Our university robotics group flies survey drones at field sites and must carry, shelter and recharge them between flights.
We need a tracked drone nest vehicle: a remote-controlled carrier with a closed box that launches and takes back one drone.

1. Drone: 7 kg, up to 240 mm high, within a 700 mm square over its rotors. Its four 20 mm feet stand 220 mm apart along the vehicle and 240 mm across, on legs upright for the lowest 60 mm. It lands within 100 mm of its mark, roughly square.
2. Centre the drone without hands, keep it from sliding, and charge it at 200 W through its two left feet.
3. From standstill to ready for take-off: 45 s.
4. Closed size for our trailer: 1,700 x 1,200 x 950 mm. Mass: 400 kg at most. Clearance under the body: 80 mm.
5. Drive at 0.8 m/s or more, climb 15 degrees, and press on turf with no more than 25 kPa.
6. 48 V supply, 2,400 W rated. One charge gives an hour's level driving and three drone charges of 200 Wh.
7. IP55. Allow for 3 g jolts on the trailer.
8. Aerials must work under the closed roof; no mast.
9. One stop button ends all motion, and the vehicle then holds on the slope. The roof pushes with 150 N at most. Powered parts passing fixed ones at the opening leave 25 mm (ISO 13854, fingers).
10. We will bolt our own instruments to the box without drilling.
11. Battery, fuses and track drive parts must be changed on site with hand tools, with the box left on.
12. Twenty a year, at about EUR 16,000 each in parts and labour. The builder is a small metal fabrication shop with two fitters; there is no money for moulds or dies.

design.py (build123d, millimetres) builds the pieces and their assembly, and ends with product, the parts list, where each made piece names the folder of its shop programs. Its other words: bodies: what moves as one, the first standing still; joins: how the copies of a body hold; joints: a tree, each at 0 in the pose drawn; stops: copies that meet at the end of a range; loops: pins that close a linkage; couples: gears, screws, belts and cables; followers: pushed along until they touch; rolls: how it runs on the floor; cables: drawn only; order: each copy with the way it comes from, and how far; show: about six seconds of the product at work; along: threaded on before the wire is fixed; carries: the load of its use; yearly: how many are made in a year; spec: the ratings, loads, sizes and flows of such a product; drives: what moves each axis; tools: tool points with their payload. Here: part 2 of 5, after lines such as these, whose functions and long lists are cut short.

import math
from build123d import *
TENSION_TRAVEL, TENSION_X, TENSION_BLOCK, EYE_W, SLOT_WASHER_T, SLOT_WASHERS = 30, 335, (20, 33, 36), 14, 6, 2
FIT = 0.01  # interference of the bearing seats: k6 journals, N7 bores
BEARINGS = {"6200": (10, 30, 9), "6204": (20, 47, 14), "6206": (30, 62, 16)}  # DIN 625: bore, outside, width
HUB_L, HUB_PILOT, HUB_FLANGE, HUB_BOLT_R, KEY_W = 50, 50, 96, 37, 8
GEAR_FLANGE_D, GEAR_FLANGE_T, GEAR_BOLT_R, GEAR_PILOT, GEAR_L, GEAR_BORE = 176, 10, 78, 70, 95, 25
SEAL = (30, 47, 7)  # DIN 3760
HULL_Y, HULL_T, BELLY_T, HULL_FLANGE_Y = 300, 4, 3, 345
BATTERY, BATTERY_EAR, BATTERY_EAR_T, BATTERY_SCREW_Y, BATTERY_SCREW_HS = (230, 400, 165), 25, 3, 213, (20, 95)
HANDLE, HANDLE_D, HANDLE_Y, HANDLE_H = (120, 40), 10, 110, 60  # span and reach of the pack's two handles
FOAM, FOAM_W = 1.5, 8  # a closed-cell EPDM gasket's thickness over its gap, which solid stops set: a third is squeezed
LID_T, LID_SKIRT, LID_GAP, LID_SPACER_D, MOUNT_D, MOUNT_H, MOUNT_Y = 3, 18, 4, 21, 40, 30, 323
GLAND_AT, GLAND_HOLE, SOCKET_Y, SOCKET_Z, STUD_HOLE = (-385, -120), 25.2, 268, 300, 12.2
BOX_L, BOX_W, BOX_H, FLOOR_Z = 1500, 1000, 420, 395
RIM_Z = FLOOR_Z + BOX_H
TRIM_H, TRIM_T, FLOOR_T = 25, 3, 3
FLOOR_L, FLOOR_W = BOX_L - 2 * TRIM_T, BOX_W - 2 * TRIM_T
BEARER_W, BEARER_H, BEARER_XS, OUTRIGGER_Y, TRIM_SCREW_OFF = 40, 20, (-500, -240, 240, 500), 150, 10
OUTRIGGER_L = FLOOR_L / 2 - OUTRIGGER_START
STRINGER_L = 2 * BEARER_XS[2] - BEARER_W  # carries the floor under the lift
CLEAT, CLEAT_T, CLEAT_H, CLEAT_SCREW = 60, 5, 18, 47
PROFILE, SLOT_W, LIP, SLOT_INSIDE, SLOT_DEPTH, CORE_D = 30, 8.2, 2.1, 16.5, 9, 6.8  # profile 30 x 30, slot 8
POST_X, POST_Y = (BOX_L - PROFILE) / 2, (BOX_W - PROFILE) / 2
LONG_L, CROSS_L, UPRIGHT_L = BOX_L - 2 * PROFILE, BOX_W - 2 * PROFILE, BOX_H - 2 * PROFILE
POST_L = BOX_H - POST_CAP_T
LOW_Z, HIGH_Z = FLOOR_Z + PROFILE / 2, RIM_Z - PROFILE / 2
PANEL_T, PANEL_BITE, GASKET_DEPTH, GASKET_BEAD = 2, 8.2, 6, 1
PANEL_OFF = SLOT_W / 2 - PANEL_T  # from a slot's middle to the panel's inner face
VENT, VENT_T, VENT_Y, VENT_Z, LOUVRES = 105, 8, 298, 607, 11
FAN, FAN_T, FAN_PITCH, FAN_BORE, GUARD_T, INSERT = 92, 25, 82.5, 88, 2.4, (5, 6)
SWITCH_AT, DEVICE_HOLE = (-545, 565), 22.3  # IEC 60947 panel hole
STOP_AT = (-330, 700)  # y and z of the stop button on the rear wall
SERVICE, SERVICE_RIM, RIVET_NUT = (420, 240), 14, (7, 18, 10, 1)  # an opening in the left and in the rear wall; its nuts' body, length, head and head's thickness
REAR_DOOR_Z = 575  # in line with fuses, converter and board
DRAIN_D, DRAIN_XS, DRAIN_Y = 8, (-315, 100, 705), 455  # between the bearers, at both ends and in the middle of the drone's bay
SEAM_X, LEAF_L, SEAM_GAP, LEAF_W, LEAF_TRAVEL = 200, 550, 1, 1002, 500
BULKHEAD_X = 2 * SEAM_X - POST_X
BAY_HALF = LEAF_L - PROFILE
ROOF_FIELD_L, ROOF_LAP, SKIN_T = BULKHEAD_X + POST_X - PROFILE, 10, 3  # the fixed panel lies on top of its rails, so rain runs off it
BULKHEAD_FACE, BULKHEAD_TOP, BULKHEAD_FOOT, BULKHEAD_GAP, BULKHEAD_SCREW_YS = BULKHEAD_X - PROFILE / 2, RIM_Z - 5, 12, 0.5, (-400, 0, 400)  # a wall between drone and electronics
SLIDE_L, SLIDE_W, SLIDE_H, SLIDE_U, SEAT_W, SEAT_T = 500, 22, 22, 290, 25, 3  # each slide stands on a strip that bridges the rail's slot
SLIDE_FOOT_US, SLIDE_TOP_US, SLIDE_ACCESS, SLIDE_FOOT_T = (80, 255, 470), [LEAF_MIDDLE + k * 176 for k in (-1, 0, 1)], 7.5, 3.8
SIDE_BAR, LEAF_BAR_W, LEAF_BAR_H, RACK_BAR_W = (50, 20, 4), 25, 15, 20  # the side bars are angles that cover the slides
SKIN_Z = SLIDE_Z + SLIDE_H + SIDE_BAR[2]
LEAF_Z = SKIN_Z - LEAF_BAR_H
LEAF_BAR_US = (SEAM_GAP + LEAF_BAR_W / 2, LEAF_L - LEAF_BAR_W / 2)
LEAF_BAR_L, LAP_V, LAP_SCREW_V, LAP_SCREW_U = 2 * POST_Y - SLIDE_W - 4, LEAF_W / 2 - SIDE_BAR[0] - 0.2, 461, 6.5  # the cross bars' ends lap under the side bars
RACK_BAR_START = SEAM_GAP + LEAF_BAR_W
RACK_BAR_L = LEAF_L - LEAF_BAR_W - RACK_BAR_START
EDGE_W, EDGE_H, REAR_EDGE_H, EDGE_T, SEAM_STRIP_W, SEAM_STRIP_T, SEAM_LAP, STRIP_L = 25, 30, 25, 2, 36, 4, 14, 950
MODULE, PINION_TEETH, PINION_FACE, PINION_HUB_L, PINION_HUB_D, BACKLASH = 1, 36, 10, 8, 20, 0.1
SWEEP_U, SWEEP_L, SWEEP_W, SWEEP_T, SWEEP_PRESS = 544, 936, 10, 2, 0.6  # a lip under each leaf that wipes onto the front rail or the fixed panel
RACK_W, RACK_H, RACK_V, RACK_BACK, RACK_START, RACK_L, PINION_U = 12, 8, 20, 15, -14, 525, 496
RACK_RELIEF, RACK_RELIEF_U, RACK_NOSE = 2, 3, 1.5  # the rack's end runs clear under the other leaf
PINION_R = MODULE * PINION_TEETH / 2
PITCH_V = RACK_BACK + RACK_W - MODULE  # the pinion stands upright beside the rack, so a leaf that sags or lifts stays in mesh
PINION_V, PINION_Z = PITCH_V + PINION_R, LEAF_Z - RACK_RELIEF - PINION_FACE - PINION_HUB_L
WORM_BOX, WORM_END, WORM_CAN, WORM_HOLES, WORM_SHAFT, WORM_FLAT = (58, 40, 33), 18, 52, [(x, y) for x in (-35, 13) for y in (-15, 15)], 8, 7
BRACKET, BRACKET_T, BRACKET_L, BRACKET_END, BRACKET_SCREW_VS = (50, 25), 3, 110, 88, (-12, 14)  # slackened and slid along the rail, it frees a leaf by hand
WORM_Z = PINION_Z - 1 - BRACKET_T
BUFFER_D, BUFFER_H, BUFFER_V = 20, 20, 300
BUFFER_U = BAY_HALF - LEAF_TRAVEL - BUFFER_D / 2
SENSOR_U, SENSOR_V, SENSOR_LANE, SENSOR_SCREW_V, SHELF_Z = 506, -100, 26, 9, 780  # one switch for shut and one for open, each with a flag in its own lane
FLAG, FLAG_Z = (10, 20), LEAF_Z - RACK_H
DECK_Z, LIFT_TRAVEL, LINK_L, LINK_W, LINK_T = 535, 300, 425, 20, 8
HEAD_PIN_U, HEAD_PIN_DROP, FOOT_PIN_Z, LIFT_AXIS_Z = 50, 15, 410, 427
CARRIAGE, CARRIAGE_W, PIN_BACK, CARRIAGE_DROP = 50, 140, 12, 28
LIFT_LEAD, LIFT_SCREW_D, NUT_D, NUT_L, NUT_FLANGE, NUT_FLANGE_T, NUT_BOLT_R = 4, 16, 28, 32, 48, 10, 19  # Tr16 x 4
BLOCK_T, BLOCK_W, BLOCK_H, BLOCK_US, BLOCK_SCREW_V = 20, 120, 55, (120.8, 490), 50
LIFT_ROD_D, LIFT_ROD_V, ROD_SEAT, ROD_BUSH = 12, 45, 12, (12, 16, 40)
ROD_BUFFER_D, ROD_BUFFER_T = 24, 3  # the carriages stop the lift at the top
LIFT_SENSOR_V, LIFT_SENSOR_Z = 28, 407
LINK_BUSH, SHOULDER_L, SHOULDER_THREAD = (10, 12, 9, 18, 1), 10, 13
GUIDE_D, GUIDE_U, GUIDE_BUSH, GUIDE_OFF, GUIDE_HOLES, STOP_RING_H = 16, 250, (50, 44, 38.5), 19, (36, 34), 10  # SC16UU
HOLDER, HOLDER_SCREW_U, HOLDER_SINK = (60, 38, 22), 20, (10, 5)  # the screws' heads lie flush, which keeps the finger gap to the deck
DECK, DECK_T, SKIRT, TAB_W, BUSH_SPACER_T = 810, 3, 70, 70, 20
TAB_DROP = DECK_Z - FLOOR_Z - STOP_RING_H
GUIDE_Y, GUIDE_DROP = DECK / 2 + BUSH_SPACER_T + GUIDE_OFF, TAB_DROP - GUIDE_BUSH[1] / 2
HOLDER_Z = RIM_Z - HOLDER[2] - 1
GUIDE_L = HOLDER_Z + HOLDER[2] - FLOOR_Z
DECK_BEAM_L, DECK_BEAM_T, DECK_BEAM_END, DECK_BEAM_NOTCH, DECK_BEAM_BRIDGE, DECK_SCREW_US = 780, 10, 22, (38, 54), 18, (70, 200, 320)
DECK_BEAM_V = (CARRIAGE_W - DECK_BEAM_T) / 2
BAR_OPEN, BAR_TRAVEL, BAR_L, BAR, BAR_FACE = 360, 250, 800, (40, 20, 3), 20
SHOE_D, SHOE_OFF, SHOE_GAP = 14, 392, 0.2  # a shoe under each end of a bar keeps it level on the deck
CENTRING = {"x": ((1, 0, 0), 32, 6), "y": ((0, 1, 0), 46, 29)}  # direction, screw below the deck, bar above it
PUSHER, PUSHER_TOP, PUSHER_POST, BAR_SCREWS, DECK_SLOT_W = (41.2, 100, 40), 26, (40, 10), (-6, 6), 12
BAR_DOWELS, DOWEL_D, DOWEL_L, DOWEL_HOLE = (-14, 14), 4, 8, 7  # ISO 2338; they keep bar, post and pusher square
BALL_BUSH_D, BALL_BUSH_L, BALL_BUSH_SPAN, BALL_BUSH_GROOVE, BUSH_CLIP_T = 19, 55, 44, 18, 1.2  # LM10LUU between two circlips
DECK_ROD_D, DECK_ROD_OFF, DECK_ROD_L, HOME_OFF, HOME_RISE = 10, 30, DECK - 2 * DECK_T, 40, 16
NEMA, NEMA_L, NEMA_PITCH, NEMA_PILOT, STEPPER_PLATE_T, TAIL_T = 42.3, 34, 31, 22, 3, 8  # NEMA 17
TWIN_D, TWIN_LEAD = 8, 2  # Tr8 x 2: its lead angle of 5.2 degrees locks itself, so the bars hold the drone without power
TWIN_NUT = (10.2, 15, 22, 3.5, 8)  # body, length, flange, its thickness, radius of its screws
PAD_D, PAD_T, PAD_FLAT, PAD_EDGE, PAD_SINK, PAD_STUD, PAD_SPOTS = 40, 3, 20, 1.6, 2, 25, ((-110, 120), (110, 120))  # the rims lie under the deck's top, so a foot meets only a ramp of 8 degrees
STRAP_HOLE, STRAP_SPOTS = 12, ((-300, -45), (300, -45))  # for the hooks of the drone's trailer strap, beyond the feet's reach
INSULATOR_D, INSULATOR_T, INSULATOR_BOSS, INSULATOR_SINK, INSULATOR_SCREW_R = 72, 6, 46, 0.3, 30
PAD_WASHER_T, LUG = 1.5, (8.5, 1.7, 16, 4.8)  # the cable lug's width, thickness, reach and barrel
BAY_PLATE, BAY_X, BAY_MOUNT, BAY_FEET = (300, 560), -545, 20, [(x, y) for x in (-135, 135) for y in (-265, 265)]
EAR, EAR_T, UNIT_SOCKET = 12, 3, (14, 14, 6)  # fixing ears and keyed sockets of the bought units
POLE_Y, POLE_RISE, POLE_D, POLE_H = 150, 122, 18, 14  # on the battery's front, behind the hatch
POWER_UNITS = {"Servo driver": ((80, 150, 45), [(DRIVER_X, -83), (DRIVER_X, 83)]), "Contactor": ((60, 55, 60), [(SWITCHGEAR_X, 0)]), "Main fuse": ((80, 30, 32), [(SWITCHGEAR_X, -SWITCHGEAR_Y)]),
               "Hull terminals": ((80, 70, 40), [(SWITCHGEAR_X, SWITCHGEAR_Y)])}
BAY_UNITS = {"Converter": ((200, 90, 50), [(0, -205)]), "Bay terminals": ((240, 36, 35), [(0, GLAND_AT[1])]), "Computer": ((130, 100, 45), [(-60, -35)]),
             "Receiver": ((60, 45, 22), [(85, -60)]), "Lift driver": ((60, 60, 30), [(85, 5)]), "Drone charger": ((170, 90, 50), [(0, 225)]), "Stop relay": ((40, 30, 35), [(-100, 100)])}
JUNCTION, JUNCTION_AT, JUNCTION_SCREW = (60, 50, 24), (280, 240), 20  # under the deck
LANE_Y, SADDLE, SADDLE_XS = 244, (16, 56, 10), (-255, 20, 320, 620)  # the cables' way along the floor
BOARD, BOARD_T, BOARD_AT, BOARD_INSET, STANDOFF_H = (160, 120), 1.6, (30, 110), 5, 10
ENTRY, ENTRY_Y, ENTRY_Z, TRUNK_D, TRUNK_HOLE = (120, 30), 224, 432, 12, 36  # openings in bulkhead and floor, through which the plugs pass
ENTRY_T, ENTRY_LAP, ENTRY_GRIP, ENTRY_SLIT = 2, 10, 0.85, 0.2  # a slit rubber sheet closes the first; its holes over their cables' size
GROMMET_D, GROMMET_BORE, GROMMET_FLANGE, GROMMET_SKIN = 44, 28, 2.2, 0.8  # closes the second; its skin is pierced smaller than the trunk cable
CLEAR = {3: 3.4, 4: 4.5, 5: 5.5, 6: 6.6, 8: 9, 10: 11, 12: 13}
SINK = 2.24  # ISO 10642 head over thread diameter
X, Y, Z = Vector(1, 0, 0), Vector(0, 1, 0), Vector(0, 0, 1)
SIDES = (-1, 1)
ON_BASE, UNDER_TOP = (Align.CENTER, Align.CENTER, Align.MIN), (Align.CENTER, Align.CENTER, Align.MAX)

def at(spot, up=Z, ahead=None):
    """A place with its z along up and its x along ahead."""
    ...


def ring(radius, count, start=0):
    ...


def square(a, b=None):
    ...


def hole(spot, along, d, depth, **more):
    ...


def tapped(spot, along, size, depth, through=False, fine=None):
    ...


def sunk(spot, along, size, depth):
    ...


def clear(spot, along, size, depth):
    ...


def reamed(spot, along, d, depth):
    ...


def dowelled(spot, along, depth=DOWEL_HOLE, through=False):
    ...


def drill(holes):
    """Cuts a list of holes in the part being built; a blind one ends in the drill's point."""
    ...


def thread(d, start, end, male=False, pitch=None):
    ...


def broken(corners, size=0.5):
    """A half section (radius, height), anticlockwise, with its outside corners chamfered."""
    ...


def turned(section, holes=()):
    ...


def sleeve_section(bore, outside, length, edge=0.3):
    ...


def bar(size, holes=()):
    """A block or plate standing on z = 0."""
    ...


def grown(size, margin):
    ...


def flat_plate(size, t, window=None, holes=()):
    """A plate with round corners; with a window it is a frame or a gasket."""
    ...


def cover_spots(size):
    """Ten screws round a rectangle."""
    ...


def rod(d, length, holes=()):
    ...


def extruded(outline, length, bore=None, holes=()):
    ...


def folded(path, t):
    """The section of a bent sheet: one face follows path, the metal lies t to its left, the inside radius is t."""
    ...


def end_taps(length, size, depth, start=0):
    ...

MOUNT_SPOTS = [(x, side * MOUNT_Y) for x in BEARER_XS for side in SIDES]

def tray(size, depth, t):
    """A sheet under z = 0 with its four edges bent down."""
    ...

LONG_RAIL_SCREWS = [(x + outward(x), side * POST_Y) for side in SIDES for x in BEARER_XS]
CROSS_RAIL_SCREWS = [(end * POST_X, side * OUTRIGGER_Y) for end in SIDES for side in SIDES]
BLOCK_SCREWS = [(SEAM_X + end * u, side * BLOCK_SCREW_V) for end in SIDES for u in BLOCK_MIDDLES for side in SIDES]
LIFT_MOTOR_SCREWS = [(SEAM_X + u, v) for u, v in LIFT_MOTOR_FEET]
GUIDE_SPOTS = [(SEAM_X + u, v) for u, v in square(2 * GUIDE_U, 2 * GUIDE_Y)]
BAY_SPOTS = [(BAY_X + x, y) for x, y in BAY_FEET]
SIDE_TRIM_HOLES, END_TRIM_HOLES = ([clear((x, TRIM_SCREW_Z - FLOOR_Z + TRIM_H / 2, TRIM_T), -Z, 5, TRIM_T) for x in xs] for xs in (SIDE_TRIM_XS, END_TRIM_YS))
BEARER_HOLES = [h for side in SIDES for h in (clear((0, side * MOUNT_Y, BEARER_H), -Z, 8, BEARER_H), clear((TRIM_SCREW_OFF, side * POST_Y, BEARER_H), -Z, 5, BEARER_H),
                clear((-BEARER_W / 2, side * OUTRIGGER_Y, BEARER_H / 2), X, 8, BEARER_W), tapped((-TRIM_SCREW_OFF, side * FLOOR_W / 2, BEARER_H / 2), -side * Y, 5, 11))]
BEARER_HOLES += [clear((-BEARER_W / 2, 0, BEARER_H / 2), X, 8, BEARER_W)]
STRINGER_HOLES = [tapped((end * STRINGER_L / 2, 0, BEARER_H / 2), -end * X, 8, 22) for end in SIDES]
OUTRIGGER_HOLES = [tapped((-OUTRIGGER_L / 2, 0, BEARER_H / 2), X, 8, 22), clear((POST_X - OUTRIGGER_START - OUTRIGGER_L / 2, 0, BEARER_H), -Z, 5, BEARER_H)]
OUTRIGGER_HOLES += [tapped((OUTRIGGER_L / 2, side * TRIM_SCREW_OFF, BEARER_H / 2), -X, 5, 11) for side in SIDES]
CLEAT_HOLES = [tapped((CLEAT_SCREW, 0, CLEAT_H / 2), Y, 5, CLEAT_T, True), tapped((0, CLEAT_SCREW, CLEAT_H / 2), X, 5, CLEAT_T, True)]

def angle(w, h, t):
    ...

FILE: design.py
def make_floor():
    with BuildPart() as floor:
        with BuildSketch():
            Rectangle(FLOOR_L, FLOOR_W)
            for d, spots in ((CLEAR[5], LONG_RAIL_SCREWS + CROSS_RAIL_SCREWS + LIFT_MOTOR_SCREWS), (CLEAR[6], BLOCK_SCREWS + BAY_SPOTS), (CLEAR[8], MOUNT_SPOTS + GUIDE_SPOTS), (TRUNK_HOLE, [GLAND_AT]),
                             (DRAIN_D, [(x, side * DRAIN_Y) for x in DRAIN_XS for side in SIDES])):
                with Locations(*spots):
                    Circle(d / 2, mode=Mode.SUBTRACT)
        extrude(amount=FLOOR_T)
    return floor.part


def make_bearer():
    return bar((BEARER_W, FLOOR_W, BEARER_H), BEARER_HOLES)


def make_stringer():
    return bar((STRINGER_L, BEARER_W, BEARER_H), STRINGER_HOLES)


def make_outrigger():
    return bar((OUTRIGGER_L, BEARER_W, BEARER_H), OUTRIGGER_HOLES)


def make_side_trim():
    return bar((FLOOR_L, TRIM_H, TRIM_T), SIDE_TRIM_HOLES)


def make_end_trim():
    return bar((FLOOR_W, TRIM_H, TRIM_T), END_TRIM_HOLES)


def make_corner_cleat():
    return extruded(angle(CLEAT, CLEAT, CLEAT_T), CLEAT_H, holes=CLEAT_HOLES)


# ======== Box frame and walls

def profile_outline():
    face, floor = PROFILE / 2, PROFILE / 2 - SLOT_DEPTH
    half = [(floor, SLOT_W / 2), (floor + (SLOT_INSIDE - SLOT_W) / 2, SLOT_INSIDE / 2), (face - LIP, SLOT_INSIDE / 2), (face - LIP, SLOT_W / 2), (face, SLOT_W / 2), (face, face - 1)]
    side = [(x, -y) for x, y in half[::-1]] + half
    return side + [(-y, x) for x, y in side] + [(-x, -y) for x, y in side] + [(y, -x) for x, y in side]


def mirrored(half):
    return half + [(-x, y) for x, y in half[::-1]]


PROFILE_OUTLINE = profile_outline()
KEY_HOLE_D = 6  # lets the hexagon key reach a joint screw's head in the slot
CORE_HALF = PROFILE / 2 - SLOT_DEPTH
POST_HOLES = [hole(way * CORE_HALF + Z * z, -way, KEY_HOLE_D, 2 * CORE_HALF, through=True) for way in (X, Y) for z in (PROFILE / 2, BOX_H - PROFILE / 2)]
LONG_RAIL_HOLES = end_taps(LONG_L, 8, 21) + [hole((CORE_HALF, 0, BULKHEAD_X + LONG_L / 2), -X, KEY_HOLE_D, 2 * CORE_HALF, through=True)]
CROSS_RAIL_HOLES = end_taps(CROSS_L, 8, 21)
COVER = mirrored([(SLOT_W / 2, 0), (SLOT_W / 2, -LIP), (SLOT_W / 2 + 0.4, -LIP), (SLOT_W / 2 - 0.2, -4.4), (SLOT_W / 2 - 1, -4.4), (SLOT_W / 2 - 1, -1)])[::-1]
WEDGE_W = SLOT_W - PANEL_T
WEDGE = [(0, 0), (WEDGE_W, 0), (WEDGE_W, LIP), (WEDGE_W + 0.7, LIP), (WEDGE_W - 1.5, GASKET_DEPTH), (0, GASKET_DEPTH),
         (-GASKET_BEAD, GASKET_DEPTH - 1.5), (-GASKET_BEAD, 1.5)]  # barbed glazing gasket behind a panel, which squeezes its bead flat
PANEL_Z, ROOF_X = FLOOR_Z + BOX_H / 2, (BULKHEAD_X - POST_X) / 2
SERVICE_SPOTS = cover_spots(grown(SERVICE, SERVICE_RIM))
VENT_SPOTS = [(side * VENT_Y, VENT_Z - PANEL_Z) for side in SIDES]


def make_post():
    return extruded(PROFILE_OUTLINE, POST_L, CORE_D, POST_HOLES)


def make_long_rail():
    return extruded(PROFILE_OUTLINE, LONG_L, CORE_D, LONG_RAIL_HOLES)


def make_cross_rail():
    return extruded(PROFILE_OUTLINE, CROSS_L, CORE_D, CROSS_RAIL_HOLES)


def make_slot_cover(length):
    return extruded(COVER, length)


def make_panel_gasket(length):
    return extruded(WEDGE, length)


def wall_panel(span, openings=(), door=None):
    """Seen from outside, about its middle; the notches at its corners clear the frame's screws."""
    size = (span + 2 * PANEL_BITE, UPRIGHT_L + 2 * PANEL_BITE)
    with BuildPart() as panel:
        with BuildSketch():
            Rectangle(*size)
            with Locations(*square(*size)):
                Rectangle(2 * PANEL_BITE + 1, 2 * PANEL_BITE + 1, mode=Mode.SUBTRACT)
            for d, spots in openings:
                with Locations(*spots):
                    Circle(d / 2, mode=Mode.SUBTRACT)
            if door:
                with Locations(door):
                    RectangleRounded(*SERVICE, 6, mode=Mode.SUBTRACT)
                    with Locations(*SERVICE_SPOTS):
                        Circle(RIVET_NUT[0] / 2, mode=Mode.SUBTRACT)
        extrude(amount=PANEL_T)
    return panel.part


def make_left_panel():
    return wall_panel(LONG_L, door=(-SEAM_X, 0))


def make_service_cover():  # lies within the frame's depth
    return flat_plate(grown(SERVICE, SERVICE_RIM + RIVET_NUT[2]), PANEL_T, holes=[clear((x, y, PANEL_T), -Z, 5, PANEL_T) for x, y in SERVICE_SPOTS])


def make_service_gasket():
    return flat_plate(grown(SERVICE, FOAM_W), FOAM * RIVET_NUT[3], SERVICE)


def make_right_panel():
    return wall_panel(LONG_L, [(DEVICE_HOLE, [(SWITCH_AT[0], SWITCH_AT[1] - PANEL_Z)])])


def make_front_panel():
    return wall_panel(CROSS_L, [(FAN_BORE, VENT_SPOTS), (CLEAR[4], [(x + u, y + v) for x, y in VENT_SPOTS for u, v in square(FAN_PITCH)])])


def make_rear_panel():
    return wall_panel(CROSS_L, [(DEVICE_HOLE, [(-STOP_AT[0], STOP_AT[1] - PANEL_Z)])], (0, REAR_DOOR_Z - PANEL_Z))


def make_roof_panel():
    return bar((*grown((ROOF_FIELD_L, CROSS_L), ROOF_LAP), SKIN_T))


def make_bulkhead():  # drawn where it stands
    back = BULKHEAD_FACE - PANEL_T
    with BuildPart() as wall:
        extrude(Plane.XZ * folded([(back, BULKHEAD_TOP), (back, FLOOR_Z), (BULKHEAD_FACE + BULKHEAD_FOOT, FLOOR_Z)], PANEL_T), amount=CROSS_L / 2 - BULKHEAD_GAP, both=True)
        with BuildSketch(Plane.YZ.offset(back)):  # between the rails it reaches out to the side panels
            with Locations((0, PANEL_Z)):
                Rectangle(*grown((2 * (POST_Y + PANEL_OFF), UPRIGHT_L), -BULKHEAD_GAP))
        extrude(amount=PANEL_T)
        with BuildSketch(Plane.YZ.offset(back)):
            with Locations((ENTRY_Y, ENTRY_Z)):
                RectangleRounded(*ENTRY, 6)
        extrude(amount=PANEL_T, mode=Mode.SUBTRACT)
        drill([clear((back, y, HIGH_Z), X, 5, PANEL_T) for y in BULKHEAD_SCREW_YS])
    return wall.part


def make_vent_grille():
    window, pitch = VENT - 12, (VENT - 12) / LOUVRES
    with BuildPart() as grille:
        with BuildSketch():
            RectangleRounded(VENT, VENT, 3)
            Rectangle(window, window, mode=Mode.SUBTRACT)
        extrude(amount=VENT_T)
        with BuildSketch(Plane.YZ):  # louvres that shed rain outward
            with Locations(*[((k + 0.5) * pitch - window / 2, 0) for k in range(LOUVRES)]):
                Polygon((1.5, 0), (3.8, 0), (-0.4, VENT_T), (-4, VENT_T), align=None)
        extrude(amount=window / 2, both=True)
        with Locations(*square(FAN_PITCH)):
            Box(11, 11, VENT_T, align=ON_BASE)
            Cylinder(INSERT[0] / 2, INSERT[1] + 0.6, align=ON_BASE, mode=Mode.SUBTRACT)
    return grille.part


# ======== Roof leaves, and their drives

RACK_BAR = mirrored([(RACK_BAR_W / 2, 0), (RACK_BAR_W / 2, LEAF_BAR_H)])
RACK_BAR_HOLES = [tapped((0, LEAF_BAR_H / 2, z), way, 5, 12) for z, way in ((0, Z), (RACK_BAR_L, -Z))] + [sunk((0, LEAF_BAR_H, u - RACK_BAR_START), -Y, 4, LEAF_BAR_H) for u in SLIDE_TOP_US]
LAP_US = [u + side * LAP_SCREW_U for u in LEAF_BAR_US for side in SIDES]
SIDE_BAR_HOLES = [sunk((LEAF_W / 2 - v, 0, u - SEAM_GAP), Y, 4, SIDE_BAR[2]) for v, us in ((POST_Y, SLIDE_TOP_US), (LAP_SCREW_V, LAP_US)) for u in us]
LAP_H = LEAF_BAR_H - SIDE_BAR[2]
LAP_HOLES = [tapped((u, v, LAP_H), -Z, 4, LAP_H, True) for u, v in square(2 * LAP_SCREW_U, 2 * LAP_SCREW_V)]
OUTER_BAR_HOLES = [sunk((LEAF_BAR_W / 2, RACK_V, LEAF_BAR_H / 2), -X, 5, LEAF_BAR_W)] + LAP_HOLES
SEAM_BAR_HOLES = [sunk((-LEAF_BAR_W / 2, RACK_V, LEAF_BAR_H / 2), X, 5, LEAF_BAR_W)] + LAP_HOLES
SEAM_BAR_HOLES += [tapped((BUFFER_U - LEAF_BAR_US[0], side * BUFFER_V, LEAF_BAR_H), -Z, 6, LEAF_BAR_H, True) for side in SIDES]
SEAT_HOLES = [clear((u - SLIDE_U, 0, SEAT_T), -Z, 4, SEAT_T) for u in SLIDE_FOOT_US]
RACK_HOLES = [tapped((u, RACK_V, 0), -Z, 4, RACK_H, True) for u in SLIDE_TOP_US]
RACK_GAPS = [u for k in range(-200, 200) if RACK_START + 2 < (u := PINION_U + k * math.pi * MODULE) < RACK_START + RACK_L - 2]
PINION_BLANK = broken([(WORM_SHAFT / 2 + 0.01, 0), (PINION_HUB_D / 2, 0), (PINION_HUB_D / 2, PINION_HUB_L), (PINION_R + MODULE, PINION_HUB_L), (PINION_R + MODULE, PINION_HUB_L + PINION_FACE), (WORM_SHAFT / 2 + 0.01, PINION_HUB_L + PINION_FACE)], 0.3)
PINION_HOLES = [tapped((PINION_HUB_D / 2, 0, PINION_HUB_L / 2), -X, 4, PINION_HUB_D / 2 - 3, True)]
BRACKET_AXIS = Vector(BAY_HALF - PINION_U, 0, BRACKET_END - PINION_V)
BRACKET_HOLES = [clear(BRACKET_AXIS + Vector(y, 0, x), Y, 4, BRACKET_T) for x, y in WORM_HOLES] + [hole(BRACKET_AXIS, Y, 14, BRACKET_T, through=True)]
BRACKET_HOLES += [clear((0, WORM_Z + BRACKET_T - HIGH_Z, BRACKET_END - v), X, 5, BRACKET_T) for v in BRACKET_SCREW_VS]
SHELF_HOLES = [tapped((SENSOR_U - BAY_HALF, side * SENSOR_LANE, BRACKET_T), -Z, 8, BRACKET_T, True, fine=1) for side in SIDES]
FILLER = (2 * SLIDE_U - SLIDE_L, SLIDE_W, SEAT_T + SLIDE_H - 2)  # between the slides' ends: the leaves shut against it
SEAM_STRIP = [(0, 0), (SEAM_STRIP_W - 12, 0), (SEAM_STRIP_W - 9, -0.6), (SEAM_STRIP_W - 6, -0.6), (SEAM_STRIP_W, 2)]  # a bead that presses on the front leaf, and a ramp for its edge
SEAM_STRIP += [(SEAM_STRIP_W - SEAM_STRIP_W / 9 * (k + j), SEAM_STRIP_T - k % 2 * 1.5) for k in range(9) for j in (0, 1)]
SWEEPS = {end: mirrored([(SWEEP_T / 2, z - LEAF_Z - SWEEP_PRESS), (SWEEP_T / 2, -SWEEP_T), (SWEEP_W / 2, -SWEEP_T), (SWEEP_W / 2, 0)]) for end, z in ((1, RIM_Z), (-1, RIM_Z + SKIN_T))}


def make_leaf_side_bar():
    return extruded(angle(*SIDE_BAR), LEAF_L - SEAM_GAP, holes=SIDE_BAR_HOLES)


def make_leaf_rack_bar():
    return extruded(RACK_BAR, RACK_BAR_L, holes=RACK_BAR_HOLES)


def cross_bar(holes):
    with BuildPart() as part:
        Box(LEAF_BAR_W, LEAF_BAR_L, LAP_H, align=ON_BASE)
        Box(LEAF_BAR_W, 2 * LAP_V, LEAF_BAR_H, align=ON_BASE)
        drill(holes)
    return part.part


def make_leaf_outer_bar():
    return cross_bar(OUTER_BAR_HOLES)


def make_leaf_seam_bar():
    return cross_bar(SEAM_BAR_HOLES)


def make_leaf_skin():
    return bar((LEAF_L - SEAM_GAP, LEAF_W, SKIN_T))


def make_front_edge():
    return extruded(angle(EDGE_W, EDGE_H, EDGE_T), LEAF_W)


def make_rear_edge():
    return bar((EDGE_T, STRIP_L, REAR_EDGE_H))


def make_seam_strip():
    return extruded(SEAM_STRIP, STRIP_L)


def make_leaf_sweep(end):
    return extruded(SWEEPS[end], SWEEP_L)


def make_slide_seat():
    return bar((SLIDE_L, SEAT_W, SEAT_T), SEAT_HOLES)


def make_seam_filler():
    return bar(FILLER)


def make_sensor_flag(top=SKIN_Z):
    """The flag for shut hangs from the skin, the one for open from the seam bar."""
    return bar((*FLAG, top - FLAG_Z))


def make_rack():
    flank = math.tan(math.radians(20))
    gap = lambda v: (math.pi * MODULE / 4 + BACKLASH / 2 + (v - PITCH_V) * flank, v)
    with BuildPart() as rack:
        with BuildSketch(Plane.XZ.offset(-RACK_BACK)) as side:
            Polygon((RACK_START, -RACK_H), (RACK_START + RACK_L, -RACK_H), (RACK_START + RACK_L, 0), (RACK_RELIEF_U, 0), (RACK_RELIEF_U, -RACK_RELIEF), (RACK_START, -RACK_RELIEF), align=None)
            chamfer(side.vertices().sort_by_distance((RACK_START, -RACK_RELIEF))[0], RACK_NOSE)
        extrude(amount=RACK_W, dir=Y)
        with BuildSketch():
            with Locations(*[(u, 0) for u in RACK_GAPS]):
                Polygon(*mirrored([gap(PITCH_V - 1.25 * MODULE), gap(PITCH_V + MODULE)]), align=None)
        extrude(amount=RACK_H, dir=-Z, mode=Mode.SUBTRACT)
        drill(RACK_HOLES)
    return rack.part


def make_pinion():
    base, root, tip = PINION_R * math.cos(math.radians(20)), PINION_R - 1.25 * MODULE, PINION_R + MODULE + 0.1
    involute = lambda r: math.tan(math.acos(base / r)) - math.acos(base / r)
    half_gap = lambda r: (math.pi * MODULE / 2 + BACKLASH) / (2 * PINION_R) + involute(max(r, base)) - involute(PINION_R)
    flank = lambda side: [(r * math.cos(half_gap(r)), side * r * math.sin(half_gap(r))) for r in (root, PINION_R, tip)]
    with BuildSketch() as gap:
        with BuildLine():
            ThreePointArc(*flank(1))
            ThreePointArc(*flank(-1))
            Line(flank(1)[0], flank(-1)[0])
            Line(flank(1)[2], flank(-1)[2])
        make_face()
    with BuildPart() as pinion:
        add(turned(PINION_BLANK, PINION_HOLES))
        with BuildSketch(Plane.XY.offset(PINION_HUB_L)):
            with PolarLocations(0, PINION_TEETH, 180 / PINION_TEETH):
                add(gap.sketch)
        extrude(amount=PINION_FACE, dir=Z, mode=Mode.SUBTRACT)
    return pinion.part


def make_motor_bracket():
    """An angle: the gearbox hangs under its long leg, and the short one lies on the rail's face."""
    return extruded(angle(*BRACKET, BRACKET_T), BRACKET_L, holes=BRACKET_HOLES)


def make_sensor_shelf():
    with BuildPart() as shelf:
        extrude(Plane.XZ * folded([(-30, 0), (0, 0), (0, RIM_Z - 3 - SHELF_Z)], BRACKET_T), amount=SENSOR_LANE + 10, both=True)
        drill(SHELF_HOLES + [clear((0, side * SENSOR_SCREW_V, HIGH_Z - SHELF_Z), -X, 5, BRACKET_T) for side in SIDES])
    return shelf.part


# ======== Lift

AXIS_H, LEAD_IN = LIFT_AXIS_Z - FLOOR_Z, 0.5
LIFT_ROD_L = BLOCK_US[1] - BLOCK_US[0] + 2 * ROD_SEAT - 1
BLOCK_BORES = [(0, AXIS_H, 22, BLOCK_T), (0, AXIS_H, BEARINGS["6200"][1] - FIT, BEARINGS["6200"][2])] + [(side * LIFT_ROD_V, AXIS_H, LIFT_ROD_D + 0.02, ROD_SEAT) for side in SIDES]  # x, y, diameter, depth
BLOCK_HOLES = [tapped((side * BLOCK_SCREW_V, 0, -BLOCK_T / 2), Y, 6, 15) for side in SIDES] + [tapped((LIFT_SENSOR_V, LIFT_SENSOR_Z - FLOOR_Z, 0), -Z, 8, BLOCK_T, True, fine=1)]
CARRIAGE_BORES = [(0, CARRIAGE_DROP, NUT_D + 0.1, CARRIAGE)] + [(side * LIFT_ROD_V, CARRIAGE_DROP, ROD_BUSH[1], CARRIAGE) for side in SIDES]
CARRIAGE_HOLES = [tapped((x, CARRIAGE_DROP + y, 0), -Z, 5, 12) for x, y in ring(NUT_BOLT_R, 4, 45)]
CARRIAGE_HOLES += [tapped((side * CARRIAGE_W / 2, CARRIAGE_DROP - LIFT_AXIS_Z + FOOT_PIN_Z, -PIN_BACK), -side * X, 8, SHOULDER_THREAD + 2) for side in SIDES]
LINK_HOLES = [reamed((x, 0, LINK_T), -Z, LINK_BUSH[1], LINK_T) for x in (0, LINK_L)]
GUIDE_HOLES_END = end_taps(GUIDE_L, 8, 20)[:1]
HOLDER_HOLES = [reamed((0, GUIDE_Y - CROSS_L / 2 + HOLDER[1] / 2, 0), Z, GUIDE_D + 0.03, HOLDER[2])]
HOLDER_HOLES += [clear((side * HOLDER_SCREW_U, -HOLDER[1] / 2, HIGH_Z - HOLDER_Z), Y, 5, HOLDER[1]) for side in SIDES]
HOLDER_HOLES += [hole((side * HOLDER_SCREW_U, -HOLDER[1] / 2, HIGH_Z - HOLDER_Z), Y, *HOLDER_SINK, through=True) for side in SIDES]


def bored_block(size, bores, holes):
    """A block under z = 0 and above y = 0, bored from the top."""
    with BuildPart() as block:
        Box(*size, align=(Align.CENTER, Align.MIN, Align.MAX))
        for x, y, d, depth in bores:
            with Locations((x, y)):
                Cylinder(d / 2, depth, align=UNDER_TOP, mode=Mode.SUBTRACT)
                Cone(d / 2, d / 2 + LEAD_IN, LEAD_IN, align=UNDER_TOP, mode=Mode.SUBTRACT)
        drill(holes)
    return block.part


def make_lift_block():
    return bored_block((BLOCK_W, BLOCK_H, BLOCK_T), BLOCK_BORES, BLOCK_HOLES)


def make_lift_carriage():
    return bored_block((CARRIAGE_W, CARRIAGE, CARRIAGE), CARRIAGE_BORES, CARRIAGE_HOLES)


def make_lift_rod():
    return rod(LIFT_ROD_D, LIFT_ROD_L)


def make_lift_link():
    with BuildPart() as link:
        with BuildSketch():
            with Locations((LINK_L / 2, 0)):
                SlotCenterToCenter(LINK_L, LINK_W + 2)
        extrude(amount=LINK_T)
        drill(LINK_HOLES)
    return link.part


def make_guide_shaft():
    return rod(GUIDE_D, GUIDE_L, GUIDE_HOLES_END)


def make_guide_holder():
    return bar(HOLDER, HOLDER_HOLES)


def make_rod_buffer():
    return make_ring(LIFT_ROD_D + 0.4, ROD_BUFFER_D, ROD_BUFFER_T)


def make_stop_ring():
    return turned([(GUIDE_D / 2 + 0.2, 0), (18, 0), (18, STOP_RING_H), (GUIDE_D / 2 + 0.2, STOP_RING_H)])


# ======== Deck and centring, about the middle of the deck's top

GUIDE_SCREWS = [(end * GUIDE_U + u, w - GUIDE_DROP) for end in SIDES for u, w in square(*GUIDE_HOLES)]
HOME_SPOTS = {"x": (DECK / 2, HOME_OFF, HOME_RISE - CENTRING["x"][1]), "y": (HOME_OFF, DECK / 2, HOME_RISE - CENTRING["y"][1])}
DECK_HOLES = [tapped(HOME_SPOTS[axis], -Vector(way), 8, DECK_T, True, fine=1) for axis, (way, _, _) in CENTRING.items()]
JUNCTION_SPOTS = [(JUNCTION_AT[0] + side * JUNCTION_SCREW, JUNCTION_AT[1]) for side in SIDES]
INSULATOR_SPOTS = [(u, v + side * INSULATOR_SCREW_R) for u, v in PAD_SPOTS for side in SIDES]
BEAM_SPOTS = [(end * u, side * DECK_BEAM_V) for u in DECK_SCREW_US for end in SIDES for side in SIDES]
TAIL_SPOTS = {axis: [Z.cross(Vector(way)) * a + Z * (b - drop) - Vector(way) * DECK / 2 for a, b in square(NEMA_PITCH)] for axis, (way, drop, _) in CENTRING.items()}
DECK_HOLES += [sunk((u, v, 0), -Z, 4, DECK_T) for u, v in JUNCTION_SPOTS + INSULATOR_SPOTS + BEAM_SPOTS]
DECK_HOLES += [hole((u, v, 0), -Z, STRAP_HOLE, DECK_T, through=True) for u, v in STRAP_SPOTS]
DECK_HOLES += [tapped(spot, CENTRING[axis][0], 3, DECK_T, True) for axis, spots in TAIL_SPOTS.items() for spot in spots]
DECK_BEAM_HOLES = [tapped((side * HEAD_PIN_U, -HEAD_PIN_DROP, DECK_BEAM_T), -Z, 8, DECK_BEAM_T, True) for side in SIDES]
DECK_BEAM_HOLES += [tapped((end * u, -DECK_T, DECK_BEAM_T / 2), -Y, 4, 9) for u in DECK_SCREW_US for end in SIDES]
BUSH_SPACER_HOLES = [clear((x, y, BUSH_SPACER_T), -Z, 5, BUSH_SPACER_T) for x, y in square(*GUIDE_HOLES)]
STEPPER_PLATE_HOLES = [sunk((x, y, STEPPER_PLATE_T), -Z, 3, STEPPER_PLATE_T) for x, y in square(NEMA_PITCH)]
DECK_ROD_HOLES = end_taps(DECK_ROD_L, 5, 12)

BAR_HOLES = [clear((BAR_FACE + x, BAR[2], BAR_L / 2), -Y, 5, BAR[2]) for x in BAR_SCREWS] + [dowelled((BAR_FACE + x, 0, BAR_L / 2), Y, BAR[2], True) for x in BAR_DOWELS]
BAR_HOLES += [clear((BAR_FACE, BAR[2], BAR_L / 2 + end * SHOE_OFF), -Y, 4, BAR[2]) for end in SIDES]
SHOE_HS = {axis: rise - SHOE_GAP for axis, (_, _, rise) in CENTRING.items()}
SHOE_HOLES = {"x": [tapped((0, 0, SHOE_HS["x"]), -Z, 4, SHOE_HS["x"], True)], "y": [tapped((0, 0, SHOE_HS["y"]), -Z, 4, 11)]}
NUT_SLOT = TWIN_NUT[0] + 0.2
PUSHER_HOLES = [h for side in SIDES for h in (reamed((-PUSHER[0] / 2, side * DECK_ROD_OFF, 0), X, BALL_BUSH_D, PUSHER[0]), tapped((-PUSHER[0] / 2, side * TWIN_NUT[4], 0), X, 3, 8))]
PUSHER_HOLES += [tapped((x, 0, PUSHER_TOP), -Z, 5, 15) for x in BAR_SCREWS] + [dowelled((x, 0, PUSHER_TOP), -Z) for x in BAR_DOWELS]
POST_HS = {axis: drop + rise - PUSHER_TOP for axis, (_, drop, rise) in CENTRING.items()}
PUSHER_POST_HOLES = {axis: [clear((x, 0, height), -Z, 5, height) for x in BAR_SCREWS] for axis, height in POST_HS.items()}
PUSHER_POST_HOLES["x"] += [dowelled((x, 0, POST_HS["x"]), -Z, POST_HS["x"], True) for x in BAR_DOWELS]
PUSHER_POST_HOLES["y"] += [dowelled((x, 0, z), way) for x in BAR_DOWELS for z, way in ((0, Z), (POST_HS["y"], -Z))]
PAD = [(0, -PAD_STUD), (2.1, -PAD_STUD), (2.5, 0.4 - PAD_STUD), (2.5, 0), (PAD_D / 2, 0), (PAD_D / 2, PAD_EDGE), (PAD_FLAT / 2, PAD_T), (0, PAD_T)]
INSULATOR = broken([(0, -DECK_T - INSULATOR_T), (INSULATOR_D / 2, -DECK_T - INSULATOR_T), (INSULATOR_D / 2, -DECK_T), (INSULATOR_BOSS / 2, -DECK_T),
                    (INSULATOR_BOSS / 2, -INSULATOR_SINK), (PAD_D / 2 + 0.5, -INSULATOR_SINK), (PAD_D / 2 + 0.5, -PAD_SINK), (0, -PAD_SINK)], 0.3)
INSULATOR_HOLES = [tapped((0, side * INSULATOR_SCREW_R, -DECK_T), -Z, 4, INSULATOR_T, True) for side in SIDES]
INSULATOR_BORE = clear((0, 0, -PAD_SINK), -Z, 5, DECK_T + INSULATOR_T - PAD_SINK)
PAD_THREAD = [thread(5, (0, 0, -PAD_STUD), (0, 0, -2), male=True)]


def make_deck():
    with BuildPart() as deck:
        add(tray((DECK, DECK), SKIRT, DECK_T))
        with Locations(*[(u, v, -SKIRT) for u, v in square(2 * GUIDE_U, DECK - DECK_T)]):  # tabs for the ball bushes
            Box(TAB_W, DECK_T, TAB_DROP - SKIRT, align=UNDER_TOP)
        for way, drop, _ in CENTRING.values():
            for end in SIDES:
                out = Vector(way) * end
                with BuildSketch(Plane(out * DECK / 2 - Z * drop, Z.cross(out), out)):
                    with Locations((0, -SKIRT / 2)):
                        SlotCenterToCenter(SKIRT, TWIN_D + 4, rotation=90)
                    with Locations((-DECK_ROD_OFF, 0), (DECK_ROD_OFF, 0)):
                        Circle(CLEAR[5] / 2)
                extrude(amount=-DECK_T, mode=Mode.SUBTRACT)
                with Locations(at(out * (BAR_OPEN - BAR_TRAVEL / 2), Z, out)):  # the slot's ends stop the pusher
                    Box(BAR_TRAVEL + PUSHER_POST[0] + 0.4, DECK_SLOT_W, DECK_T, align=UNDER_TOP, mode=Mode.SUBTRACT)
        drill(DECK_HOLES + [clear((u, side * DECK / 2, w), -side * Y, 5, DECK_T) for u, w in GUIDE_SCREWS for side in SIDES] + [hole((u, v, 0), -Z, INSULATOR_BOSS + 0.4, DECK_T, through=True) for u, v in PAD_SPOTS])
    return deck.part


def make_deck_beam():
    """It is pinned to its links first; the deck then comes down on it, with the cross screw and its rods in the notch."""
    half, (mouth, depth) = DECK_BEAM_L / 2, DECK_BEAM_NOTCH
    with BuildPart() as beam:
        with BuildSketch() as outline:
            Polygon(*mirrored([(2 * mouth, -depth - DECK_BEAM_BRIDGE), (half, -DECK_T - DECK_BEAM_END), (half, -DECK_T), (mouth, -DECK_T), (mouth, -depth)]), align=None)
            fillet(outline.vertices().filter_by_position(Axis.Y, -depth - 1, 1 - depth), 5)
        extrude(amount=DECK_BEAM_T)
        drill(DECK_BEAM_HOLES)
    return beam.part


def make_bush_spacer():
    return bar((*GUIDE_BUSH[:2], BUSH_SPACER_T), BUSH_SPACER_HOLES)


def make_stepper_plate():
    """Goes on the stepper on the bench; the rods' screws then hold it by its ears, from outside the skirt."""
    with BuildPart() as plate:
        with BuildSketch():
            RectangleRounded(NEMA + 2, NEMA + 2, 4)
            SlotCenterToCenter(2 * DECK_ROD_OFF, 14)
            Circle(NEMA_PILOT / 2 + 0.2, mode=Mode.SUBTRACT)
            with Locations((-DECK_ROD_OFF, 0), (DECK_ROD_OFF, 0)):
                Circle(CLEAR[5] / 2, mode=Mode.SUBTRACT)
        extrude(amount=STEPPER_PLATE_T)
        drill(STEPPER_PLATE_HOLES)
    return plate.part


def make_pusher():
    """About its screw's axis, x outward; screw and nut come up into the slot."""
    with BuildPart() as pusher:
        with Locations((0, 0, PUSHER_TOP)):
            Box(*PUSHER, align=UNDER_TOP)
        with Locations((0, 0, NUT_SLOT / 2)):
            Box(PUSHER[0], NUT_SLOT, PUSHER[2], align=UNDER_TOP, mode=Mode.SUBTRACT)
        drill(PUSHER_HOLES)
    return pusher.part


def make_pusher_post(axis):
    """Reaches through the deck's slot, clamped between pusher and bar."""
    return bar((*PUSHER_POST, POST_HS[axis]), PUSHER_POST_HOLES[axis])


def make_tail_bearing():
    with BuildPart() as tail:
        with BuildSketch():
            RectangleRounded(NEMA, NEMA, 4)
            Circle(TWIN_D / 2 + 0.15, mode=Mode.SUBTRACT)
            with Locations(*square(NEMA_PITCH)):
                Circle(CLEAR[3] / 2 + 0.1, mode=Mode.SUBTRACT)
        extrude(amount=TAIL_T)
    return tail.part


def make_deck_rod():
    return rod(DECK_ROD_D, DECK_ROD_L, DECK_ROD_HOLES)


def make_centring_bar():
    return extruded(angle(*BAR), BAR_L, holes=BAR_HOLES)


def make_bar_shoe(axis):
    return rod(SHOE_D, SHOE_HS[axis], SHOE_HOLES[axis])


def make_charging_pad():
    return turned(PAD)


def make_pad_insulator():
    return turned(INSULATOR, [INSULATOR_BORE, *INSULATOR_HOLES])


# ======== Bought parts, modelled to their outside sizes

HEADS = {"ISO4762": {3: (5.5, 3), 4: (7, 4), 5: (8.5, 5), 6: (10, 6), 8: (13, 8)}, "ISO7380": {3: (5.7, 1.65), 4: (7.6, 2.2), 5: (9.5, 2.75), 8: (14, 4.4)}}
HEX_KEY = {3: 2, 4: 2.5, 5: 3, 6: 4, 8: 5}
NUTS = {5: (8, 4.7), 6: (10, 5.2), 12: (18, 10.8)}  # across flats, height


def make_screw(standard, d, length):
    r = d / 2
    if standard == "ISO10642":
        top, head = 0, [(r, r - SINK * r), (SINK * r, 0)]
    else:
        across, top = HEADS[standard][d]
        head = [(r, 0), (across / 2, 0)] + ([(across / 2, 0.9 * top), (0.45 * across, top)] if standard == "ISO4762" else [(across / 2, 0.15 * top), (0.42 * across, 0.55 * top), (0.23 * across, top)])
    tip = [(0.8 * r, -length), (r, 0.1 * d - length)]
    with BuildPart() as screw:
        add(turned([(0, -length), *tip, *head, (0, top)]))
        with BuildSketch(Plane.XY.offset(top)):
            RegularPolygon(HEX_KEY[d] / 2, 6, major_radius=False)
        extrude(amount=-0.35 * d, mode=Mode.SUBTRACT)
    return screw.part


def make_hexagon(flats, height, bore=0):
    with BuildPart() as nut:
        with BuildSketch():
            RegularPolygon(flats / 2, 6, major_radius=False)
            if bore:
                Circle(bore / 2, mode=Mode.SUBTRACT)
        extrude(amount=height)
    return nut.part


def make_nut(d):
    return make_hexagon(*NUTS[d], d)


def make_lock_nut(d, height):  # ISO 7040
    with BuildPart() as nut:
        add(make_nut(d))
        add(make_ring(d, 0.92 * NUTS[d][0], height))
    return nut.part


def make_rivet_nut():  # M5, closed end; its collar behind the sheet is left out
    body, length, head, t = RIVET_NUT
    return turned([(0, -length), (body / 2, -length), (body / 2, 0), (head / 2, 0), (head / 2, t), (2.6, t), (2.6, -6.5), (2.5, -6.5), (2.5, 2 - length), (0, 2 - length)])


def make_weld_nut():  # DIN 928, M8
    return bar((14, 14, 6.5), [hole((0, 0, 0), Z, 8, 6.5, through=True)])


def make_flange_bolt(length):  # DIN 6921, M12
    with BuildPart() as bolt:
        add(turned([(0, -length), (5, -length), (6, 1 - length), (6, 0), (13, 0), (13, 1.8), (8, 4), (0, 4)]))
        add(make_hexagon(16, 11.5))
    return bolt.part


def make_shoulder_screw():  # ISO 7379, shoulder 10, M8; z = 0 is the shoulder's foot
    with BuildPart() as screw:
        add(turned([(0, -SHOULDER_THREAD), (3.3, -SHOULDER_THREAD), (4, 0.7 - SHOULDER_THREAD), (4, 0), (4.98, 0), (4.98, SHOULDER_L), (8, SHOULDER_L), (8, SHOULDER_L + 7), (0, SHOULDER_L + 7)]))
        with BuildSketch(Plane.XY.offset(SHOULDER_L + 7)):
            RegularPolygon(2.5, 6, major_radius=False)
        extrude(amount=-4, mode=Mode.SUBTRACT)
    return screw.part


def make_set_screw():
    return turned([(0, -6), (1.5, -6), (2, -5.5), (2, 0), (0, 0)])


def make_eye_bolt():  # DIN 444, M12 x 150
    with BuildPart() as bolt:
        Cylinder(12.5, EYE_W)
        with Locations(at((0, 0, 0), -X)):
            Cylinder(6, 150, align=ON_BASE)
        Cylinder(6.05, EYE_W, mode=Mode.SUBTRACT)
    return bolt.part


def make_ring(bore, outside, length):
    return turned([(bore / 2, 0), (outside / 2, 0), (outside / 2, length), (bore / 2, length)])


def make_inner_ring(size):
    bore, outside, width = BEARINGS[size]
    return make_ring(bore, bore + 0.32 * (outside - bore), width)


def make_outer_ring(size):
    bore, outside, width = BEARINGS[size]
    return turned(sleeve_section(bore + 0.32 * (outside - bore) + 0.1, outside, width))


def make_flanged_bush(bore, outside, length, flange, t):
    return turned([(bore / 2 + 0.02, t - length), (outside / 2, t - length), (outside / 2, 0), (flange / 2, 0), (flange / 2, t), (bore / 2 + 0.02, t)])


def make_shaft_seal():
    bore, outside, width = SEAL
    return turned([(bore / 2 + 0.02, 4), (bore / 2 + 3, 2), (outside / 2 - 2, 2), (outside / 2 - 2, 0), (outside / 2, 0), (outside / 2, width), (bore / 2 + 3, width), (bore / 2 + 0.02, 5)])


def make_circlip(groove, t, lug, back, gap):  # DIN 471
    inner, across = groove / 2, gap / 2 + 2
    with BuildPart() as clip:
        with BuildSketch() as flat:
            with Locations((0, 0.2 * back)):
                Circle(inner + 0.8 * back)
            with Locations((-across, -0.6 * inner), (across, -0.6 * inner)):
                Rectangle(4, inner + lug, align=(Align.CENTER, Align.MAX))
            Circle(inner + lug, mode=Mode.INTERSECT)
            Circle(inner, mode=Mode.SUBTRACT)
            Rectangle(gap, inner + 2 * lug, align=(Align.CENTER, Align.MAX), mode=Mode.SUBTRACT)
            fillet(flat.vertices(), 0.15 * back)
            with Locations(*[(side * across, -math.sqrt((inner + lug - 2) ** 2 - across ** 2)) for side in SIDES]):
                Circle(1, mode=Mode.SUBTRACT)  # for the pliers
        extrude(amount=t)
    return clip.part


def make_ball_bush():
    groove, seal = BUSH_CLIP_T + 0.1, 0.03 * BALL_BUSH_D
    with BuildPart() as bush:
        Cylinder(BALL_BUSH_D / 2, BALL_BUSH_L, align=ON_BASE)
        chamfer(bush.edges().filter_by(GeomType.CIRCLE), 0.02 * BALL_BUSH_D)
        with Locations((0, 0, (BALL_BUSH_L - BALL_BUSH_SPAN) / 2), (0, 0, (BALL_BUSH_L + BALL_BUSH_SPAN) / 2 - groove)):
            Cylinder(BALL_BUSH_D, groove, align=ON_BASE, mode=Mode.SUBTRACT)
            Cylinder(BALL_BUSH_GROOVE / 2, groove, align=ON_BASE)
        with Locations((0, 0, 0), (0, 0, BALL_BUSH_L - seal)):  # the end seals lie a little inside the sleeve
            Cylinder(0.3 * BALL_BUSH_D + 0.2 * DECK_ROD_D, seal, align=ON_BASE, mode=Mode.SUBTRACT)
        Cylinder(DECK_ROD_D / 2 + 0.02, BALL_BUSH_L, align=ON_BASE, mode=Mode.SUBTRACT)
    return bush.part


def make_cable_lug():
    width, t, reach, barrel = LUG
    with BuildPart() as lug:
        Cylinder(width / 2, t, align=ON_BASE)
        Box(reach - 4, barrel, t, align=(Align.MIN, Align.CENTER, Align.MIN))
        with Locations(at((reach, 0, barrel / 2 + 0.05), -X)):
            Cylinder(barrel / 2, 7, align=ON_BASE)
        Cylinder(2.65, t, align=ON_BASE, mode=Mode.SUBTRACT)
    return lug.part


def make_key(length, height):
    with BuildPart() as key:
        with BuildSketch():
            SlotOverall(length, KEY_W)
        extrude(amount=height)
    return key.part


def make_hammer_nut(d):  # slot 8; z = 0 bears under the lips
    with BuildPart() as nut:
        with BuildSketch(Plane.YZ):
            Polygon(*mirrored([(6.2, -4.2), (8, -2.4), (8, 0), (3.9, 0), (3.9, 1.6)]), align=None)
        extrude(amount=3.9, both=True)
        Cylinder(d / 2, 10, mode=Mode.SUBTRACT)
    return nut.part


def make_box_mount():
    """A stud below, a tapped hole on top."""
    return turned([(0, -23), (4, -23), (4, 0), (MOUNT_D / 2, 0), (MOUNT_D / 2, MOUNT_H), (4, MOUNT_H), (4, MOUNT_H - 8), (0, MOUNT_H - 8)])


def make_bay_mount():
    return turned([(0, -18), (3, -18), (3, 0), (10, 0), (10, BAY_MOUNT), (3, BAY_MOUNT), (3, BAY_MOUNT + 18), (0, BAY_MOUNT + 18)])


def make_leaf_buffer():
    return turned([(0, -BUFFER_H), (BUFFER_D / 2, -BUFFER_H), (BUFFER_D / 2, 0), (3, 0), (3, 12), (0, 12)])


def make_standoff():
    with BuildPart() as standoff:
        add(make_hexagon(5.5, STANDOFF_H))
        Cylinder(1.5, 6, align=UNDER_TOP)
        with Locations((0, 0, STANDOFF_H)):
            Cylinder(1.5, 6, align=UNDER_TOP, mode=Mode.SUBTRACT)
    return standoff.part


def make_track_gearbox():
    with BuildPart() as gearbox:
        Cylinder(GEAR_FLANGE_D / 2, GEAR_FLANGE_T, align=UNDER_TOP)
        Cylinder(GEAR_PILOT / 2, HULL_T - 1, align=ON_BASE)
        Cylinder(60, GEAR_L, align=UNDER_TOP)
        with Locations((0, 0, -GEAR_L)):
            Box(110, 88, 83, align=(Align.MIN, Align.CENTER, Align.MIN))
        Cylinder(22.55, 3 * GEAR_L, mode=Mode.SUBTRACT)
        with Locations((0, 0, -GEAR_L / 2)):
            Cylinder(30.1, 30.1, mode=Mode.SUBTRACT)
        drill([clear((x, y, 0), -Z, 8, GEAR_FLANGE_T) for x, y in ring(GEAR_BOLT_R, 4, 45)])
    return gearbox.part


def make_track_gear_output():
    with BuildPart() as output:
        Cylinder(22.5, GEAR_L, align=UNDER_TOP)
        with Locations((0, 0, -GEAR_L / 2)):
            Cylinder(30, 30)
        Cylinder(GEAR_BORE / 2, GEAR_L, align=UNDER_TOP, mode=Mode.SUBTRACT)
        Box(GEAR_BORE / 2 + 2.1, KEY_W + 0.04, GEAR_L, align=(Align.MIN, Align.CENTER, Align.MAX), mode=Mode.SUBTRACT)
    return output.part


MOTOR_SOCKETS, SOCKET_H = (250, 295), 48  # for power with brake, and for the encoder


def make_track_motor():
    """Frame 80, then the spring brake, then the encoder's cap."""
    with BuildPart() as motor:
        with BuildSketch(Plane.YZ.offset(110)):
            with Locations((0, 41.5 - GEAR_L)):
                RectangleRounded(80, 80, 10)
        extrude(amount=165)
        with Locations(at((275, 0, 41.5 - GEAR_L), X)):
            Cylinder(38, 45, align=ON_BASE)
            Cylinder(30, 70, align=ON_BASE)
        with Locations(*[(x, 0, 41.5 - GEAR_L) for x in MOTOR_SOCKETS]):
            Box(22, 2 * SOCKET_H, 22)
    return motor.part


def make_battery():
    (span, reach), front = HANDLE, BATTERY[0] / 2
    with BuildPart() as handle:
        with BuildLine() as bow:
            FilletPolyline((0, -span / 2), (reach - HANDLE_D / 2, -span / 2), (reach - HANDLE_D / 2, span / 2), (0, span / 2), radius=HANDLE_D)
        with BuildSketch(Plane((0, -span / 2, 0), Y, X)):
            Circle(HANDLE_D / 2)
        sweep(path=bow.line)
    with BuildPart() as battery:
        Box(*BATTERY, align=ON_BASE)
        fillet(battery.edges().filter_by(Axis.Z).group_by(Axis.X)[0], 10)
        with Locations((front, 0, 0)):
            Box(BATTERY_EAR_T, BATTERY[1] + 2 * BATTERY_EAR, BATTERY[2], align=(Align.MAX, Align.CENTER, Align.MIN))
        with Locations(*[at((front, side * POLE_Y, POLE_RISE), X) for side in SIDES]):
            Cylinder(POLE_D / 2, POLE_H, align=ON_BASE)
        add([Pos(front, side * HANDLE_Y, HANDLE_H) * handle.part for side in SIDES])
        drill([clear((front, side * BATTERY_SCREW_Y, h), -X, 6, BATTERY_EAR_T) for side in SIDES for h in BATTERY_SCREW_HS])
    return battery.part


def make_unit(name):
    """An electrical unit in its case, with two fixing ears and its sockets; a large one has cooling ribs."""
    (length, width, height), _ = {**POWER_UNITS, **BAY_UNITS}[name]
    with BuildPart() as socket:
        Box(*UNIT_SOCKET[:2], height + UNIT_SOCKET[2], align=ON_BASE)
        chamfer(socket.edges().filter_by(Axis.Z)[0], 3)
    with BuildPart() as unit:
        Box(length, width, height, align=ON_BASE)
        Box(length + 2 * EAR, min(width, 40), EAR_T, align=ON_BASE)
        chamfer(unit.edges().group_by(Axis.Z)[-1], 2)
        if width >= 90:
            with Locations(*[(0, side * width / 2) for side in SIDES]):
                with GridLocations(10, 1, length // 10 - 1, 1):
                    Box(6, 10, height, align=ON_BASE, mode=Mode.SUBTRACT)
        add([Pos(spot) * socket.part for spot in sorted(UNIT_SOCKETS[name])])
        drill([clear((side * (length + EAR) / 2, 0, EAR_T), -Z, 4, EAR_T) for side in SIDES])
    return unit.part


def make_grommet():
    top, bottom, skin, pierced = GROMMET_FLANGE, -FLOOR_T - GROMMET_FLANGE, GROMMET_FLANGE - GROMMET_SKIN, ENTRY_GRIP * TRUNK_D / 2
    return turned([(GROMMET_BORE / 2, bottom), (GROMMET_D / 2, bottom), (GROMMET_D / 2, -FLOOR_T), (TRUNK_HOLE / 2, -FLOOR_T), (TRUNK_HOLE / 2, 0), (GROMMET_D / 2, 0), (GROMMET_D / 2, top),
                   (pierced, top), (pierced, skin), (GROMMET_BORE / 2, skin)])


def make_saddle():
    with BuildPart() as saddle:
        Box(SADDLE[0], SADDLE[1] + 30, 2, align=ON_BASE)
        Box(SADDLE[0], SADDLE[1] + 4, SADDLE[2] + 2, align=ON_BASE)
        Box(*SADDLE, align=ON_BASE, mode=Mode.SUBTRACT)
    return saddle.part


CABLE_GLAND_D = 25  # entry thread, major diameter
CABLE_GLAND_TL = 10  # length of the entry thread, from the hexagon
CABLE_GLAND_RING = 1  # sealing ring under the hexagon, squeezed
CABLE_GLAND_S = 30  # spanner size of body and dome nut
CABLE_GLAND_H = 30  # height above the panel, tightened
CABLE_GLAND_HEX = 7.2  # top of the body's hexagon above the panel
CABLE_GLAND_NECK = 25.8  # neck inside the dome nut
CABLE_GLAND_SEAL = 21.6  # outside of the seal
CABLE_GLAND_CMAX = 17  # thickest cable
CABLE_GLAND_NS = 32  # spanner size of the locknut
CABLE_GLAND_NT = 6  # thickness of the locknut
CABLE_GLAND_PANEL = 2  # panel between sealing ring and locknut, as drawn


def cable_gland_helper(s, z, h):
    with BuildPart() as hexagon:
        with Locations((0, 0, z)):
            Cylinder(0.578 * s, h, align=(Align.CENTER, Align.CENTER, Align.MIN))
        chamfer(hexagon.faces().sort_by(Axis.Z)[-1].edges(), 0.05 * s)
        with BuildSketch(Plane.XY.offset(z)):
            RegularPolygon(s / 2, 6, major_radius=False)
        extrude(amount=h, mode=Mode.INTERSECT)
    return hexagon.part


def make_cable_gland_body():
    r, top, end = CABLE_GLAND_D / 2, 0.66 * CABLE_GLAND_H, CABLE_GLAND_RING - CABLE_GLAND_TL
    with BuildPart() as body:
        add(cable_gland_helper(CABLE_GLAND_S, CABLE_GLAND_RING, CABLE_GLAND_HEX - CABLE_GLAND_RING))
        with BuildSketch(Plane.XZ):  # entry thread below, neck for the dome nut above
            Polygon((0, end), (r - 0.7, end), (r, end + 0.7), (r, CABLE_GLAND_RING + 0.5), (CABLE_GLAND_NECK / 2, CABLE_GLAND_RING + 0.5), (CABLE_GLAND_NECK / 2, top), (0, top), align=None)
        revolve(axis=Axis.Z)
        with BuildSketch(Plane.XZ):  # cable bore, and the pocket of the seal
            Polygon((0, -CABLE_GLAND_TL - 1), (CABLE_GLAND_CMAX / 2 + 0.4, -CABLE_GLAND_TL - 1), (CABLE_GLAND_CMAX / 2 + 0.4, CABLE_GLAND_HEX), (CABLE_GLAND_SEAL / 2, CABLE_GLAND_HEX), (CABLE_GLAND_SEAL / 2, top + 1), (0, top + 1), align=None)
        revolve(axis=Axis.Z, mode=Mode.SUBTRACT)
    return body.part
